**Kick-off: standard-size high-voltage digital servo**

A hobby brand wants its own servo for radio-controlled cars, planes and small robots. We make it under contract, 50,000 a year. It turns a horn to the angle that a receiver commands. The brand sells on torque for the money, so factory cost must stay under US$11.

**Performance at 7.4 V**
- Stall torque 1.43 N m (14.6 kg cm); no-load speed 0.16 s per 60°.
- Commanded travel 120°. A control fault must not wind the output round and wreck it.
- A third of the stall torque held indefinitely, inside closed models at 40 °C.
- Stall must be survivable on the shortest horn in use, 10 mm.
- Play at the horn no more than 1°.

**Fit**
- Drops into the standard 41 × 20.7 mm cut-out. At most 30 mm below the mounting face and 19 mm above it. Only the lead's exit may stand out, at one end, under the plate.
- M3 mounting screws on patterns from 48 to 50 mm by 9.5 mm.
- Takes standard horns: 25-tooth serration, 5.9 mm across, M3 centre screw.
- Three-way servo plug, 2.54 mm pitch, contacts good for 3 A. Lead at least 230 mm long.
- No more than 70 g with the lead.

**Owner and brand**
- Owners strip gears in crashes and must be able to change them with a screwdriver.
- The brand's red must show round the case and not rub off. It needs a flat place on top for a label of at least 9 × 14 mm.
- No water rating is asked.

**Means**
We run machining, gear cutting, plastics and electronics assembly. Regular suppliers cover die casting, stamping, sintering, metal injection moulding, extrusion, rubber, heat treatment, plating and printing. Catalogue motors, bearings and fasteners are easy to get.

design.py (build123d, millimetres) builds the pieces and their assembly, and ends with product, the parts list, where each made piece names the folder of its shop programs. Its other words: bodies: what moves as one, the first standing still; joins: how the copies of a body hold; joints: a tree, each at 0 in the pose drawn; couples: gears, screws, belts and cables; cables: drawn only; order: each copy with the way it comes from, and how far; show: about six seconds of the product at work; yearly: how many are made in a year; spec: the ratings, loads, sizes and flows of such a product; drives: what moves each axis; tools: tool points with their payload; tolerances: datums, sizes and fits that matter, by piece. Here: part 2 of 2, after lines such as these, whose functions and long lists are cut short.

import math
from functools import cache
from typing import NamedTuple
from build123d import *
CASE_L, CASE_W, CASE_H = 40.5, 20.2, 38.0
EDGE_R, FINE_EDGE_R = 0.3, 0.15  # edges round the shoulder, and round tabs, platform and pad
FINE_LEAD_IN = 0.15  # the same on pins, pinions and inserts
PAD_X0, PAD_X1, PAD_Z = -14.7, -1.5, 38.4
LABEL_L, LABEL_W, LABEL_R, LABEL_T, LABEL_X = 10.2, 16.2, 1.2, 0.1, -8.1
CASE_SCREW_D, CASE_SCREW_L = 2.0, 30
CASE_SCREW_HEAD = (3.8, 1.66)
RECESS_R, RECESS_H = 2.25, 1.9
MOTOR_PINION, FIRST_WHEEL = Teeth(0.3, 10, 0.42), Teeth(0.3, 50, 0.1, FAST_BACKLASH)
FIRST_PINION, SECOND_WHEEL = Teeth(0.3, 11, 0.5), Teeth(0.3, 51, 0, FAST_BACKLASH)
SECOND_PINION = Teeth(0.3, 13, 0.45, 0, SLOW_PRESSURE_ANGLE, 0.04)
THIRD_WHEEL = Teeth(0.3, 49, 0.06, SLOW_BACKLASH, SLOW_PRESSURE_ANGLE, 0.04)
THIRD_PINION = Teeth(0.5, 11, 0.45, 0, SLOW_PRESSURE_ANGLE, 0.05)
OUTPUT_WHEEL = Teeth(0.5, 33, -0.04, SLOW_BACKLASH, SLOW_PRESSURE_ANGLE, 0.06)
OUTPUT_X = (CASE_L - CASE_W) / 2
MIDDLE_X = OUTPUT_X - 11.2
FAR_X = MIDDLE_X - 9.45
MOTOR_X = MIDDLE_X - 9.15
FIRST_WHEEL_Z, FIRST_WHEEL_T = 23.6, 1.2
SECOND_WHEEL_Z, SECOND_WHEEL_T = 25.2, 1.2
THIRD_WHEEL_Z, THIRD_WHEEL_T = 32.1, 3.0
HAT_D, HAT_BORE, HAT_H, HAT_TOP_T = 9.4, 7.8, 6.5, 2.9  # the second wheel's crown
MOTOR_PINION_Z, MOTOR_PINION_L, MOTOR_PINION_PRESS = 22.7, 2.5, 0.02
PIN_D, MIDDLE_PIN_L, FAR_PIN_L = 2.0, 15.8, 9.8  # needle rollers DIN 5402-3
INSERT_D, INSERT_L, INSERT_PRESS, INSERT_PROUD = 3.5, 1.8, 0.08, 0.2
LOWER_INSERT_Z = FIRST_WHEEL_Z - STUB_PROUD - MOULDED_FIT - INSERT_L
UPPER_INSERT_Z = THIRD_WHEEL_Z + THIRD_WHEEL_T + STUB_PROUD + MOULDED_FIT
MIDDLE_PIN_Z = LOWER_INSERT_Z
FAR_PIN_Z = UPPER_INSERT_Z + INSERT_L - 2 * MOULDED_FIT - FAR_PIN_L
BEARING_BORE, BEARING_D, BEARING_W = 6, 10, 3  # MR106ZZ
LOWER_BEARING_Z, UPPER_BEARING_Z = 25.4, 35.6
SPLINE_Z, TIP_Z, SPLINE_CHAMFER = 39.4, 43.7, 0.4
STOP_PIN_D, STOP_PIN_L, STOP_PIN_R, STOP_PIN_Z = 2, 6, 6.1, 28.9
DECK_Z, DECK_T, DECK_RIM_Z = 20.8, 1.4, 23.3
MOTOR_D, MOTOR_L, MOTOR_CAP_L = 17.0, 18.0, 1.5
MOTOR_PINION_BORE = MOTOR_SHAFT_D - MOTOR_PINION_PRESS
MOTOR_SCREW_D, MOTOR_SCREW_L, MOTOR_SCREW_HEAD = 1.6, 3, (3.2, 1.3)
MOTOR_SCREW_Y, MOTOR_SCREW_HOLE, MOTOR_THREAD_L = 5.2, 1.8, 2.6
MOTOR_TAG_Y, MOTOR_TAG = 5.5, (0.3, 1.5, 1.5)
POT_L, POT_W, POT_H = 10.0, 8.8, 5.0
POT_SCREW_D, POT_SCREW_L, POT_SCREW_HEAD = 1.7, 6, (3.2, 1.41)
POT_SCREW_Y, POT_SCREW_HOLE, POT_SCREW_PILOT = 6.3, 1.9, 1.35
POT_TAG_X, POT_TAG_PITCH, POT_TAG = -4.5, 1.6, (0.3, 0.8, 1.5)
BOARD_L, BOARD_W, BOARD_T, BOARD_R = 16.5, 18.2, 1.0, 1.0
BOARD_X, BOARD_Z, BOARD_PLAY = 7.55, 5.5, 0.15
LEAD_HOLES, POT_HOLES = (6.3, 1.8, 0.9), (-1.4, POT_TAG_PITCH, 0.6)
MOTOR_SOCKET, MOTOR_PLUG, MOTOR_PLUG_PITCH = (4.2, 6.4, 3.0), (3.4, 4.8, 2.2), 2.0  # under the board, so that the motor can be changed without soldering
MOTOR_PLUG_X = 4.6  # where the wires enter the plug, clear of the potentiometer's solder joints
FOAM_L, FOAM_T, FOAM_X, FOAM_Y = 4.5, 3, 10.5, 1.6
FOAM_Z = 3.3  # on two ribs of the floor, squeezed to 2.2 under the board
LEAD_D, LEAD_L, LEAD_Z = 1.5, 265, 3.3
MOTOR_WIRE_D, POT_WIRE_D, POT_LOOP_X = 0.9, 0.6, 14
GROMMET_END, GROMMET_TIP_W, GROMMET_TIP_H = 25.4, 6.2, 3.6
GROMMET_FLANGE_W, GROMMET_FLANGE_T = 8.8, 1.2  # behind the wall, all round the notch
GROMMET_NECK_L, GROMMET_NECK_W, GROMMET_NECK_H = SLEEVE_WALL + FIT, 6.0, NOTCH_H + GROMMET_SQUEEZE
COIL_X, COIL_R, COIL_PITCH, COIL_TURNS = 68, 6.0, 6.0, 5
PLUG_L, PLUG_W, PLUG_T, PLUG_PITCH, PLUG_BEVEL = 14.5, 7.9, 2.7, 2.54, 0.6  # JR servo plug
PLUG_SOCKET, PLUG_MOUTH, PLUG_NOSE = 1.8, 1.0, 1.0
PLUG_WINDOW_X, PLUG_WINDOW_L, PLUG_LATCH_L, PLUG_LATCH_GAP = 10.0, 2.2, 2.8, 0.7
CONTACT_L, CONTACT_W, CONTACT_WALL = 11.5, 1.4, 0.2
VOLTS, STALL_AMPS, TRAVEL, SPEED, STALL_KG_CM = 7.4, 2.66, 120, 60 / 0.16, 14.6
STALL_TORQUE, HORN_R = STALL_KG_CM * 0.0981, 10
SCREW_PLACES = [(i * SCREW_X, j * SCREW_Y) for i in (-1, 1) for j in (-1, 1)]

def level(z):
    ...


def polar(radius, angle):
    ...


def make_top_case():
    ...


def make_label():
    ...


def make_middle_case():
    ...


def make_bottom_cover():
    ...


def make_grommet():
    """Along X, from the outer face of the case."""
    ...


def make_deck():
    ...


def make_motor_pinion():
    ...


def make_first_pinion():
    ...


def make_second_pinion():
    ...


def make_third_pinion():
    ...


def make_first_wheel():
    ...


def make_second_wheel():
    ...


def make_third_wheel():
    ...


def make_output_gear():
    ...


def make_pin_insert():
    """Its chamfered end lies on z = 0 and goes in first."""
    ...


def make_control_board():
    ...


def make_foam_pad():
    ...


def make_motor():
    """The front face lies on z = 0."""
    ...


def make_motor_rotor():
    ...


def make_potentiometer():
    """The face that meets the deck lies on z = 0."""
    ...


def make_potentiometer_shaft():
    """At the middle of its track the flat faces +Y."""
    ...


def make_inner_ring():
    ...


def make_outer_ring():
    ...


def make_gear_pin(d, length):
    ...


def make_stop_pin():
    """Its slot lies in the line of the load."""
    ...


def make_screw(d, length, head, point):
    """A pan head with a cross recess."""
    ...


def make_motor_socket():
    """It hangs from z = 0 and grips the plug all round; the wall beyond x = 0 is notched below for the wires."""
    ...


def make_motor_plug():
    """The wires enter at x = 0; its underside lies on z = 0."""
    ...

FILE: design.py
def make_plug_housing():
    """The wires enter at x = 0; it lies on z = 0 with its latches upward."""
    with BuildPart() as plug:
        Box(PLUG_L, PLUG_W, PLUG_T, align=(Align.MIN, Align.CENTER, Align.MIN))
        chamfer(plug.edges().filter_by(Axis.X).group_by(Axis.Z)[0], PLUG_BEVEL)
        for size, length in ((PLUG_SOCKET, PLUG_L - PLUG_NOSE), (PLUG_MOUTH, PLUG_L)):
            with Locations((0, 0, PLUG_T / 2)), GridLocations(0, PLUG_PITCH, 1, 3):
                Box(length, size, size, align=(Align.MIN, Align.CENTER, Align.CENTER), mode=Mode.SUBTRACT)
        with BuildSketch(level(PLUG_T)):
            with Locations((PLUG_WINDOW_X, 0)), GridLocations(0, PLUG_PITCH, 1, 3):
                Rectangle(PLUG_WINDOW_L, PLUG_SOCKET)
        extrude(amount=-PLUG_T / 2, mode=Mode.SUBTRACT)
        with BuildSketch(level(PLUG_T)):
            with Locations((PLUG_WINDOW_X - (PLUG_WINDOW_L + PLUG_LATCH_L) / 2, 0)), GridLocations(0, PLUG_PITCH - PLUG_LATCH_GAP / 2, 1, 4):
                Rectangle(PLUG_LATCH_L, PLUG_LATCH_GAP)
        extrude(amount=(PLUG_SOCKET - PLUG_T) / 2, mode=Mode.SUBTRACT)
    return plug.part


def make_plug_contact():
    """A rectangular socket; its mouth lies at x = 0."""
    with BuildPart() as contact:
        with BuildSketch(Plane.YZ):
            Rectangle(CONTACT_W, PLUG_SOCKET)
            Rectangle(CONTACT_W - 2 * CONTACT_WALL, PLUG_SOCKET - 2 * CONTACT_WALL, mode=Mode.SUBTRACT)
        extrude(amount=-CONTACT_L)
    return contact.part


# ================================================================ places and wires
SERVO = Location((0, 0, CASE_W / 2), (90, 0, 0))
UP, DOWN = [0, -1, 0], [0, 1, 0]  # toward the spline, and toward the bottom cover
FLIP = Rot(180, 0, 0)


def in_mesh(pinion, wheel, wheel_turn, toward):
    """The turn that sets a pinion's teeth into the gaps of its wheel; toward: where the pinion lies, seen from the wheel."""
    passed = (toward - wheel_turn) * wheel.count / 360
    return (toward + 180 - (0.5 - passed) * 360 / pinion.count) % (360 / pinion.count)


THIRD_TURN = in_mesh(THIRD_PINION, OUTPUT_WHEEL, 0, 180)
SECOND_TURN = in_mesh(SECOND_PINION, THIRD_WHEEL, THIRD_TURN, 180)
FIRST_TURN = in_mesh(FIRST_PINION, SECOND_WHEEL, SECOND_TURN, 0)
MOTOR_TURN = in_mesh(MOTOR_PINION, FIRST_WHEEL, FIRST_TURN, 180)


def place(x, y, z, turn=0):
    return SERVO * Pos(x, y, z) * Rot(0, 0, turn)


def point(x, y, z):
    return [x, -z, y + CASE_W / 2]


def way(x, y, z):
    return list(Vector(x, -z, y).normalized())


def wire(d, finish, *stations):
    return {"d": d, "finish": finish, "through": [["case", list(at), list(along)] for at, along in stations]}


COIL_LENGTH = COIL_TURNS * math.hypot(2 * math.pi * COIL_R, COIL_PITCH)
PLUG_X = COIL_X + LEAD_L - COIL_LENGTH - (COIL_X - CASE_L / 2)
PLUG = Pos(PLUG_X, -LEAD_Z - COIL_TURNS * COIL_PITCH, 0)
LEAD_DROOP = [(GROMMET_END, 0, 0, 0), (31, 0.5, 7, 0), (48, 2.7, 9, 0), (58, 5.6, 26, 45)]  # x, drop, and slope and twist in degrees


def lead_core(k, finish):
    """k: 1 is the core that lies uppermost at the grommet, -1 the lowest."""
    hole_x, hole_pitch, _ = LEAD_HOLES
    inside = CASE_L / 2 - GROMMET_NECK_L - GROMMET_FLANGE_T
    stations = [(point(BOARD_X + hole_x, k * hole_pitch, BOARD_Z - EDGE_R), way(0.6, 0, -0.8)), (point(inside, k * LEAD_D, LEAD_Z), way(1, 0, 0))]
    for x, drop, slope, twist in LEAD_DROOP:
        up, back = polar(k * LEAD_D, math.radians(twist))
        stations.append((point(x, up - drop, LEAD_Z - back), way(1, -math.tan(math.radians(slope)), 0)))
    for quarter in range(4 * COIL_TURNS + 1):
        sine, cosine = math.sin(quarter * math.pi / 2), math.cos(quarter * math.pi / 2)
        advance = COIL_PITCH / (2 * math.pi * COIL_R) * (0 < quarter < 4 * COIL_TURNS)
        stations.append(([COIL_X + COIL_R * sine, k * LEAD_D - LEAD_Z - COIL_PITCH * quarter / 4, LEAD_D / 2 + COIL_R * (1 - cosine)], Vector(cosine, -advance, sine).normalized()))
    for x in (0, PLUG_L - PLUG_NOSE - CONTACT_L):
        stations.append(((PLUG * Pos(x, k * PLUG_PITCH, PLUG_T / 2)).position, [1, 0, 0]))
    return wire(LEAD_D, finish, *stations)


def motor_wire(side, finish):
    """It runs past its plug and turns back, so that the plug has the slack to be pulled out."""
    end_y, r = MOTOR_PLUG_PITCH / 2, 3 * MOTOR_WIRE_D
    low, high = DECK_Z - MOTOR_L - MOTOR_TAG[2] + MOTOR_WIRE_D / 2, BOARD_Z - MOTOR_SOCKET[2] + MOTOR_WIRE_D / 2
    path = [(MOTOR_X + MOTOR_TAG[0] / 2, MOTOR_TAG_Y, low, 1, 0, 0), (MOTOR_PLUG_X - 3 * r, MOTOR_TAG_Y, low, 1, 0, 0), (MOTOR_PLUG_X, end_y + 2 * r, high, 1, 0, 0),
            (MOTOR_PLUG_X + r, end_y + r, high, 0, -1, 0), (MOTOR_PLUG_X, end_y, high, -1, 0, 0)]
    return wire(MOTOR_WIRE_D, finish, *[(point(x, side * y, z), way(u, side * v, w)) for x, y, z, u, v, w in path])


def pot_wire(k, finish):
    """It lies in a loop, so that the board can be lifted out on its wires."""
    top, bottom, y = DECK_Z - POT_H - POT_TAG[2], BOARD_Z + BOARD_T, k * POT_TAG_PITCH
    start, end, r = OUTPUT_X + POT_TAG_X, BOARD_X + POT_HOLES[0], (top - bottom) / 4
    path = [(start, top, 0, -1), (start + r, top - r, 1, 0), (POT_LOOP_X, top - r, 1, 0), (POT_LOOP_X + r, top - 2 * r, 0, -1),
            (POT_LOOP_X, bottom + r, -1, 0), (end + r, bottom + r, -1, 0), (end, bottom, 0, -1)]
    return wire(POT_WIRE_D, finish, *[(point(x, y, z), way(along, 0, up)) for x, z, along, up in path])


if __name__ == "__main__":
    insert, contact = make_pin_insert(), make_plug_contact()
    case_screw = make_screw(CASE_SCREW_D, CASE_SCREW_L, CASE_SCREW_HEAD, 0.8 * CASE_SCREW_D)
    motor_screw = make_screw(MOTOR_SCREW_D, MOTOR_SCREW_L, MOTOR_SCREW_HEAD, FINE_LEAD_IN)
    pot_screw = make_screw(POT_SCREW_D, POT_SCREW_L, POT_SCREW_HEAD, 0.8 * POT_SCREW_D)
    assembly = Compound(children=[
        SERVO * make_middle_case(),  # Middle case-1
        SERVO * make_top_case(),  # Top case-1
        SERVO * make_bottom_cover(),  # Bottom cover-1
        SERVO * make_deck(),  # Deck-1
        place(LABEL_X, 0, PAD_Z - LABEL_T) * make_label(),  # Label-1
        *[place(x, y, RECESS_H) * FLIP * case_screw for x, y in SCREW_PLACES],  # Case screw
        place(MOTOR_X, 0, DECK_Z) * make_motor(),  # Motor-1
        place(MOTOR_X, 0, DECK_Z) * make_motor_rotor(),  # Motor rotor-1
        *[place(MOTOR_X, side * MOTOR_SCREW_Y, DECK_Z + DECK_T) * motor_screw for side in (-1, 1)],  # Motor screw
        place(MOTOR_X, 0, MOTOR_PINION_Z, MOTOR_TURN) * make_motor_pinion(),  # Motor pinion-1
        place(MIDDLE_X, 0, LOWER_INSERT_Z) * insert,  # Pin insert-1
        *[place(x, 0, UPPER_INSERT_Z + INSERT_L) * FLIP * insert for x in (MIDDLE_X, FAR_X)],  # Pin insert
        place(MIDDLE_X, 0, MIDDLE_PIN_Z) * make_gear_pin(PIN_D, MIDDLE_PIN_L),  # Middle pin-1
        place(FAR_X, 0, FAR_PIN_Z) * make_gear_pin(PIN_D, FAR_PIN_L),  # Far pin-1
        place(MIDDLE_X, 0, FIRST_WHEEL_Z, FIRST_TURN) * make_first_wheel(),  # First wheel-1
        place(MIDDLE_X, 0, FIRST_WHEEL_Z + FIRST_WHEEL_T, FIRST_TURN) * make_first_pinion(),  # First pinion-1
        place(FAR_X, 0, SECOND_WHEEL_Z, SECOND_TURN) * make_second_wheel(),  # Second wheel-1
        place(FAR_X, 0, SECOND_WHEEL_Z + HAT_H, SECOND_TURN) * make_second_pinion(),  # Second pinion-1
        place(MIDDLE_X, 0, THIRD_WHEEL_Z + THIRD_WHEEL_T, THIRD_TURN) * FLIP * make_third_wheel(),  # Third wheel-1
        place(MIDDLE_X, 0, THIRD_WHEEL_Z, THIRD_TURN) * FLIP * make_third_pinion(),  # Third pinion-1
        place(OUTPUT_X, 0, LOWER_BEARING_Z) * make_output_gear(),  # Output gear-1
        place(OUTPUT_X + STOP_PIN_R, 0, STOP_PIN_Z) * make_stop_pin(),  # Stop pin-1
        place(OUTPUT_X, 0, LOWER_BEARING_Z) * make_inner_ring(),  # Lower bearing inner ring-1
        place(OUTPUT_X, 0, LOWER_BEARING_Z) * make_outer_ring(),  # Lower bearing outer ring-1
        place(OUTPUT_X, 0, UPPER_BEARING_Z) * make_inner_ring(),  # Upper bearing inner ring-1
        place(OUTPUT_X, 0, UPPER_BEARING_Z) * make_outer_ring(),  # Upper bearing outer ring-1
        place(OUTPUT_X, 0, DECK_Z) * make_potentiometer(),  # Potentiometer-1
        place(OUTPUT_X, 0, DECK_Z) * make_potentiometer_shaft(),  # Potentiometer shaft-1
        *[place(OUTPUT_X, side * POT_SCREW_Y, DECK_Z - POT_H) * FLIP * pot_screw for side in (-1, 1)],  # Potentiometer screw
        place(BOARD_X, 0, BOARD_Z) * make_control_board(),  # Control board-1
        place(MOTOR_PLUG_X, 0, BOARD_Z) * make_motor_socket(),  # Motor socket-1
        place(MOTOR_PLUG_X, 0, BOARD_Z - MOTOR_SOCKET[2]) * make_motor_plug(),  # Motor plug-1
        place(FOAM_X, FOAM_Y, FOAM_Z) * make_foam_pad(),  # Foam pad-1
        place(CASE_L / 2, 0, LEAD_Z) * make_grommet(),  # Grommet-1
        PLUG * make_plug_housing(),  # Plug housing-1
        *[PLUG * Pos(PLUG_L - PLUG_NOSE, k * PLUG_PITCH, PLUG_T / 2) * contact for k in (1, 0, -1)],  # Plug contact
    ])

BLACK = "#262628 plastic"
MOTOR = f"brushed iron-core DC motor 17 x 18, {VOLTS} V, 18700 rpm, 8.25 mN m and {STALL_AMPS} A at stall"
POT = "servo potentiometer 5k linear, 220 deg, 3 mm shaft with one flat and a slit"
PLUG_NAME = "JR servo plug, 3 sockets at 2.54 mm, 3 A"
MOTOR_PLUG_NAME = f"two-way wire-to-board plug and socket at {MOTOR_PLUG_PITCH:g} mm, mated square to the board, {MOTOR_SOCKET[2]:g} mm high, 3 A"
BEARING = f"miniature ball bearing MR106ZZ, {BEARING_BORE} x {BEARING_D} x {BEARING_W}"


def moulded(folder):
    return {"folder": folder, "material": "PA6-GF30", "finish": BLACK}


def pinion(folder):
    return {"folder": folder, "material": "case-hardening steel 16MnCr5", "finish": "steel"}


def wheel(folder):
    return {"folder": folder, "material": "aluminium 7075-T6", "finish": "aluminium"}


def gear_pin(d, length):
    return {"bought": f"hardened needle roller {d:g} x {length} G2, DIN 5402-3", "material": "hardened bearing steel 100Cr6, 60 HRC", "finish": "ground steel"}


def ring(name, grams):
    return {"bought": name, "material": "bearing steel", "finish": "steel", "grams": grams}


def hinge(name, x, z, **more):
    return {"name": name, "type": "hinge", "on": "case", "moves": name, "at": point(x, 0, z), "axis": UP, **more}


def mesh(follows, drive, follower_teeth, driver_teeth, *between):
    return {"follows": follows, "drive": drive, "ratio": -driver_teeth.count / follower_teeth.count, "between": list(between)}


def put(*copies, side, travel=20):
    return {"put": list(copies), "from": side, "travel": travel}


product = {
    "name": "Standard-size high-voltage digital servo",
    "yearly": 50000,
    "pieces": {
        "Middle case": {"folder": "middle_case", "material": "aluminium 6063-T6", "finish": "#b82a40 anodised aluminium"},
        "Top case": moulded("top_case"),
        "Bottom cover": moulded("bottom_cover"),
        "Deck": moulded("deck"),
        "Label": {"folder": "label", "material": "PET", "finish": "#d2505e plastic"},
        "Motor pinion": {"folder": "motor_pinion", "material": "brass C360", "finish": "brass"},
        "Pin insert": {"folder": "pin_insert", "material": "brass C360", "finish": "brass"},
        "First wheel": wheel("first_wheel"),
        "First pinion": pinion("first_pinion"),
        "Second wheel": wheel("second_wheel"),
        "Second pinion": pinion("second_pinion"),
        "Third wheel": wheel("third_wheel"),
        "Third pinion": pinion("third_pinion"),
        "Output gear": wheel("output_gear"),
        "Control board": {"folder": "control_board", "material": "FR4", "finish": "green plastic"},
        "Foam pad": {"folder": "foam_pad", "material": "foam", "finish": "dark grey foam"},
        "Grommet": {"folder": "grommet", "material": "rubber NBR", "finish": "black rubber"},
        "Motor": {"bought": MOTOR, "material": "steel", "finish": "zinc steel", "grams": 13.5,
                  "threads": [{"male": False, "d": MOTOR_SCREW_D, "pitch": 0.35, "from": [0, y, 0], "to": [0, y, -MOTOR_THREAD_L]} for y in (-MOTOR_SCREW_Y, MOTOR_SCREW_Y)]},
        "Motor rotor": {"bought": MOTOR, "material": "steel", "finish": "steel", "grams": 6},
        "Potentiometer": {"bought": POT, "material": "PBT", "finish": "black plastic", "grams": 1.2},
        "Potentiometer shaft": {"bought": POT, "material": "brass", "finish": "brass", "grams": 0.8},
        "Upper bearing inner ring": ring(BEARING, 0.2),
        "Upper bearing outer ring": ring(BEARING, 0.5),
        "Lower bearing inner ring": ring(BEARING, 0.2),
        "Lower bearing outer ring": ring(BEARING, 0.5),
        "Middle pin": gear_pin(PIN_D, MIDDLE_PIN_L),
        "Far pin": gear_pin(PIN_D, FAR_PIN_L),
        "Stop pin": {"bought": f"slotted spring pin ISO 8752 {STOP_PIN_D} x {STOP_PIN_L}, heavy duty, 2.82 kN", "material": "spring steel", "finish": "oiled spring steel", "grams": 0.09},
        "Case screw": {"bought": f"TAPPING {CASE_SCREW_D:g}x{CASE_SCREW_L}", "finish": "blackened steel"},
        "Motor screw": {"bought": f"ISO7045 M{MOTOR_SCREW_D}x{MOTOR_SCREW_L}"},
        "Potentiometer screw": {"bought": f"TAPPING {POT_SCREW_D}x{POT_SCREW_L}"},
        "Plug housing": {"bought": PLUG_NAME, "material": "PBT", "finish": "black plastic", "grams": 0.25},
        "Plug contact": {"bought": PLUG_NAME, "material": "phosphor bronze", "finish": "gold", "grams": 0.08},
        "Motor socket": {"bought": MOTOR_PLUG_NAME, "material": "PBT", "finish": "black plastic", "grams": 0.1},
        "Motor plug": {"bought": MOTOR_PLUG_NAME, "material": "PBT", "finish": "white plastic", "grams": 0.1},
    },
    "bodies": {
        "case": ["Middle case-1"],
        "output": ["Output gear-1", "Stop pin-1", "Upper bearing inner ring-1", "Lower bearing outer ring-1", "Potentiometer shaft-1"],
        "third gear": ["Third wheel-1", "Third pinion-1"],
        "second gear": ["Second wheel-1", "Second pinion-1"],
        "first gear": ["First wheel-1", "First pinion-1"],
        "rotor": ["Motor rotor-1", "Motor pinion-1"],
    },
    "joins": [
        ["Motor pinion-1", "Motor rotor-1", "press"],
        ["First pinion-1", "First wheel-1", "press"],
        ["Second pinion-1", "Second wheel-1", "press"],
        ["Third pinion-1", "Third wheel-1", "press"],
        ["Stop pin-1", "Output gear-1", "press"],
        # The inner rings are sliding fits between shoulders, so that no fitting force passes through the balls
        ["Lower bearing outer ring-1", "Output gear-1", "press"],
        ["Upper bearing outer ring-1", "Top case-1", "press"],
        # Knurled
        ["Pin insert-1", "Deck-1", "press"],
        ["Pin insert-2", "Top case-1", "press"],
        ["Pin insert-3", "Top case-1", "press"],
        # Self-adhesive
        ["Label-1", "Top case-1", "glue"],
        ["Foam pad-1", "Bottom cover-1", "glue"],
        # Soldered
        ["Motor socket-1", "Control board-1", "glue"],
        # Pulled out by hand when the motor is changed
        ["Motor plug-1", "Motor socket-1", "press"],
    ],
    "joints": [
        hinge("output", OUTPUT_X, UPPER_BEARING_Z, range=[-TRAVEL / 2, TRAVEL / 2]),
        hinge("third gear", MIDDLE_X, THIRD_WHEEL_Z),
        hinge("second gear", FAR_X, SECOND_WHEEL_Z + HAT_H),
        hinge("first gear", MIDDLE_X, FIRST_WHEEL_Z),
        hinge("rotor", MOTOR_X, DECK_Z),
    ],
    "couples": [
        mesh("third gear", "output", THIRD_PINION, OUTPUT_WHEEL, "Third pinion-1", "Output gear-1"),
        mesh("second gear", "third gear", SECOND_PINION, THIRD_WHEEL, "Second pinion-1", "Third wheel-1"),
        mesh("first gear", "second gear", FIRST_PINION, SECOND_WHEEL, "First pinion-1", "Second wheel-1"),
        mesh("rotor", "first gear", MOTOR_PINION, FIRST_WHEEL, "Motor pinion-1", "First wheel-1"),
    ],
    "drives": [{"joint": "output", "by": ["Motor-1", "Motor rotor-1"], "rated": round(STALL_TORQUE / 3, 2), "peak": round(STALL_TORQUE, 3), "speed": SPEED, "brake": False}],
    "tools": [{"on": "Output gear-1", "at": point(OUTPUT_X + HORN_R, 0, TIP_Z), "payload_kg": STALL_KG_CM}],
    # Supply: 6.0 to 7.4 V from the receiver, 2.3 A at stall, by the plug and the lead's red and brown cores to J1; the orange core carries the command pulse.
    # Logic rail: 4 V, 10 mA, from the regulator U2, for the controller U1, the gates and the potentiometer.
    # Motor: two wires plugged into J2, on the interlocked H-bridge Q1 to Q4 (12 A), which shorts the motor between pulses and before a reversal.
    # The controller reads the current at the shunt R6, keeps it to 2.3 A, and cuts it back to a third in a lasting stall.
    # Potentiometer: three wires from J3, its wiper to the controller's analogue input.
    # A servo has no brake, fan or stop button: it is stopped by cutting its supply.
    "cables": [
        lead_core(1, "#6b3226 plastic"),
        lead_core(0, "#e8302c plastic"),
        lead_core(-1, "#f5922e plastic"),
        motor_wire(1, "red plastic"),
        motor_wire(-1, "black plastic"),
        pot_wire(1, "red plastic"),
        pot_wire(0, "white plastic"),
        pot_wire(-1, "black plastic"),
    ],
    # The potentiometer is set to its middle by its flat before the output gear goes on.
    # The lead comes with its plug crimped on; it is threaded through the grommet and soldered to the board on the bench, and the grommet goes in right after the board.
    # The potentiometer's three wires are soldered with the board beside the open case, and then folded in.
    # The motor comes with its two wires and their plug, which is pushed in from below once the board is in its place.
    # Between these steps the gears are greased, the motor screws given low-strength thread-locking fluid and the controller programmed
    "order": [
        {"group": "motor", "steps": [{"put": ["Motor-1", "Motor rotor-1"]}, put("Motor pinion-1", side=UP)]},
        {"group": "deck", "steps": [
            {"put": ["Deck-1"]},
            put("Pin insert-1", side=UP),
            put("@motor", side=DOWN),
            put("Motor screw-1", "Motor screw-2", side=UP),
            put("Potentiometer-1", "Potentiometer shaft-1", side=DOWN),
            put("Potentiometer screw-1", "Potentiometer screw-2", side=DOWN),
        ]},
        {"group": "first gear", "steps": [{"put": ["First wheel-1"]}, put("First pinion-1", side=UP)]},
        {"group": "second gear", "steps": [{"put": ["Second wheel-1"]}, put("Second pinion-1", side=UP)]},
        {"group": "third gear", "steps": [{"put": ["Third wheel-1"]}, put("Third pinion-1", side=DOWN)]},
        {"group": "output gear", "steps": [
            {"put": ["Output gear-1"]},
            put("Stop pin-1", side=UP),
            put("Lower bearing inner ring-1", "Lower bearing outer ring-1", side=DOWN),
        ]},
        {"group": "top", "steps": [
            {"put": ["Top case-1"]},
            put("Pin insert-2", "Pin insert-3", side=DOWN),
            put("Upper bearing inner ring-1", "Upper bearing outer ring-1", side=DOWN),
        ]},
        {"group": "bottom", "steps": [{"put": ["Bottom cover-1"]}, put("Foam pad-1", side=UP)]},
        {"group": "board", "steps": [{"put": ["Control board-1"]}, put("Motor socket-1", side=DOWN)]},
        {"put": ["Middle case-1"]},
        put("@deck", side=UP, travel=25),
        put("Middle pin-1", "Far pin-1", side=UP),
        put("@first gear", side=UP),
        put("@second gear", side=UP),
        put("@output gear", side=UP),
        put("@third gear", side=UP),
        put("@top", side=UP, travel=30),
        put("Plug housing-1", "Plug contact-1", "Plug contact-2", "Plug contact-3", side=[0, 0, 1]),
        put("@board", side=DOWN),
        put("Grommet-1", side=DOWN),
        put("Motor plug-1", side=DOWN),
        put("@bottom", side=DOWN),
        put("Case screw-1", "Case screw-2", "Case screw-3", "Case screw-4", side=DOWN, travel=35),
        put("Label-1", side=UP),
    ],
    "show": [
        {"move": {"output": TRAVEL / 2}, "seconds": 1.2},
        {"move": {"output": -TRAVEL / 2}, "seconds": 2},
        {"move": {"output": TRAVEL / 4}, "seconds": 1.6},
        {"move": {"output": 0}, "seconds": 1.2},
    ],
    "tolerances": {"Motor pinion": {"features": [{"at": [MOTOR_PINION_BORE / 2, 0, MOTOR_PINION_L / 2], "size": "H7"}]}},
    "spec": {
        "grams": 62,  # with the lead
        "volts": VOLTS,
        "loads": [{"joint": "output", "newton_metres": round(STALL_TORQUE, 2)},
                  {"on": "Output gear-1", "newtons": round(1000 * STALL_TORQUE / HORN_R), "way": [0, 0, -1], "at": point(OUTPUT_X, 0, (SPLINE_Z + TIP_Z) / 2)}],
    },
}
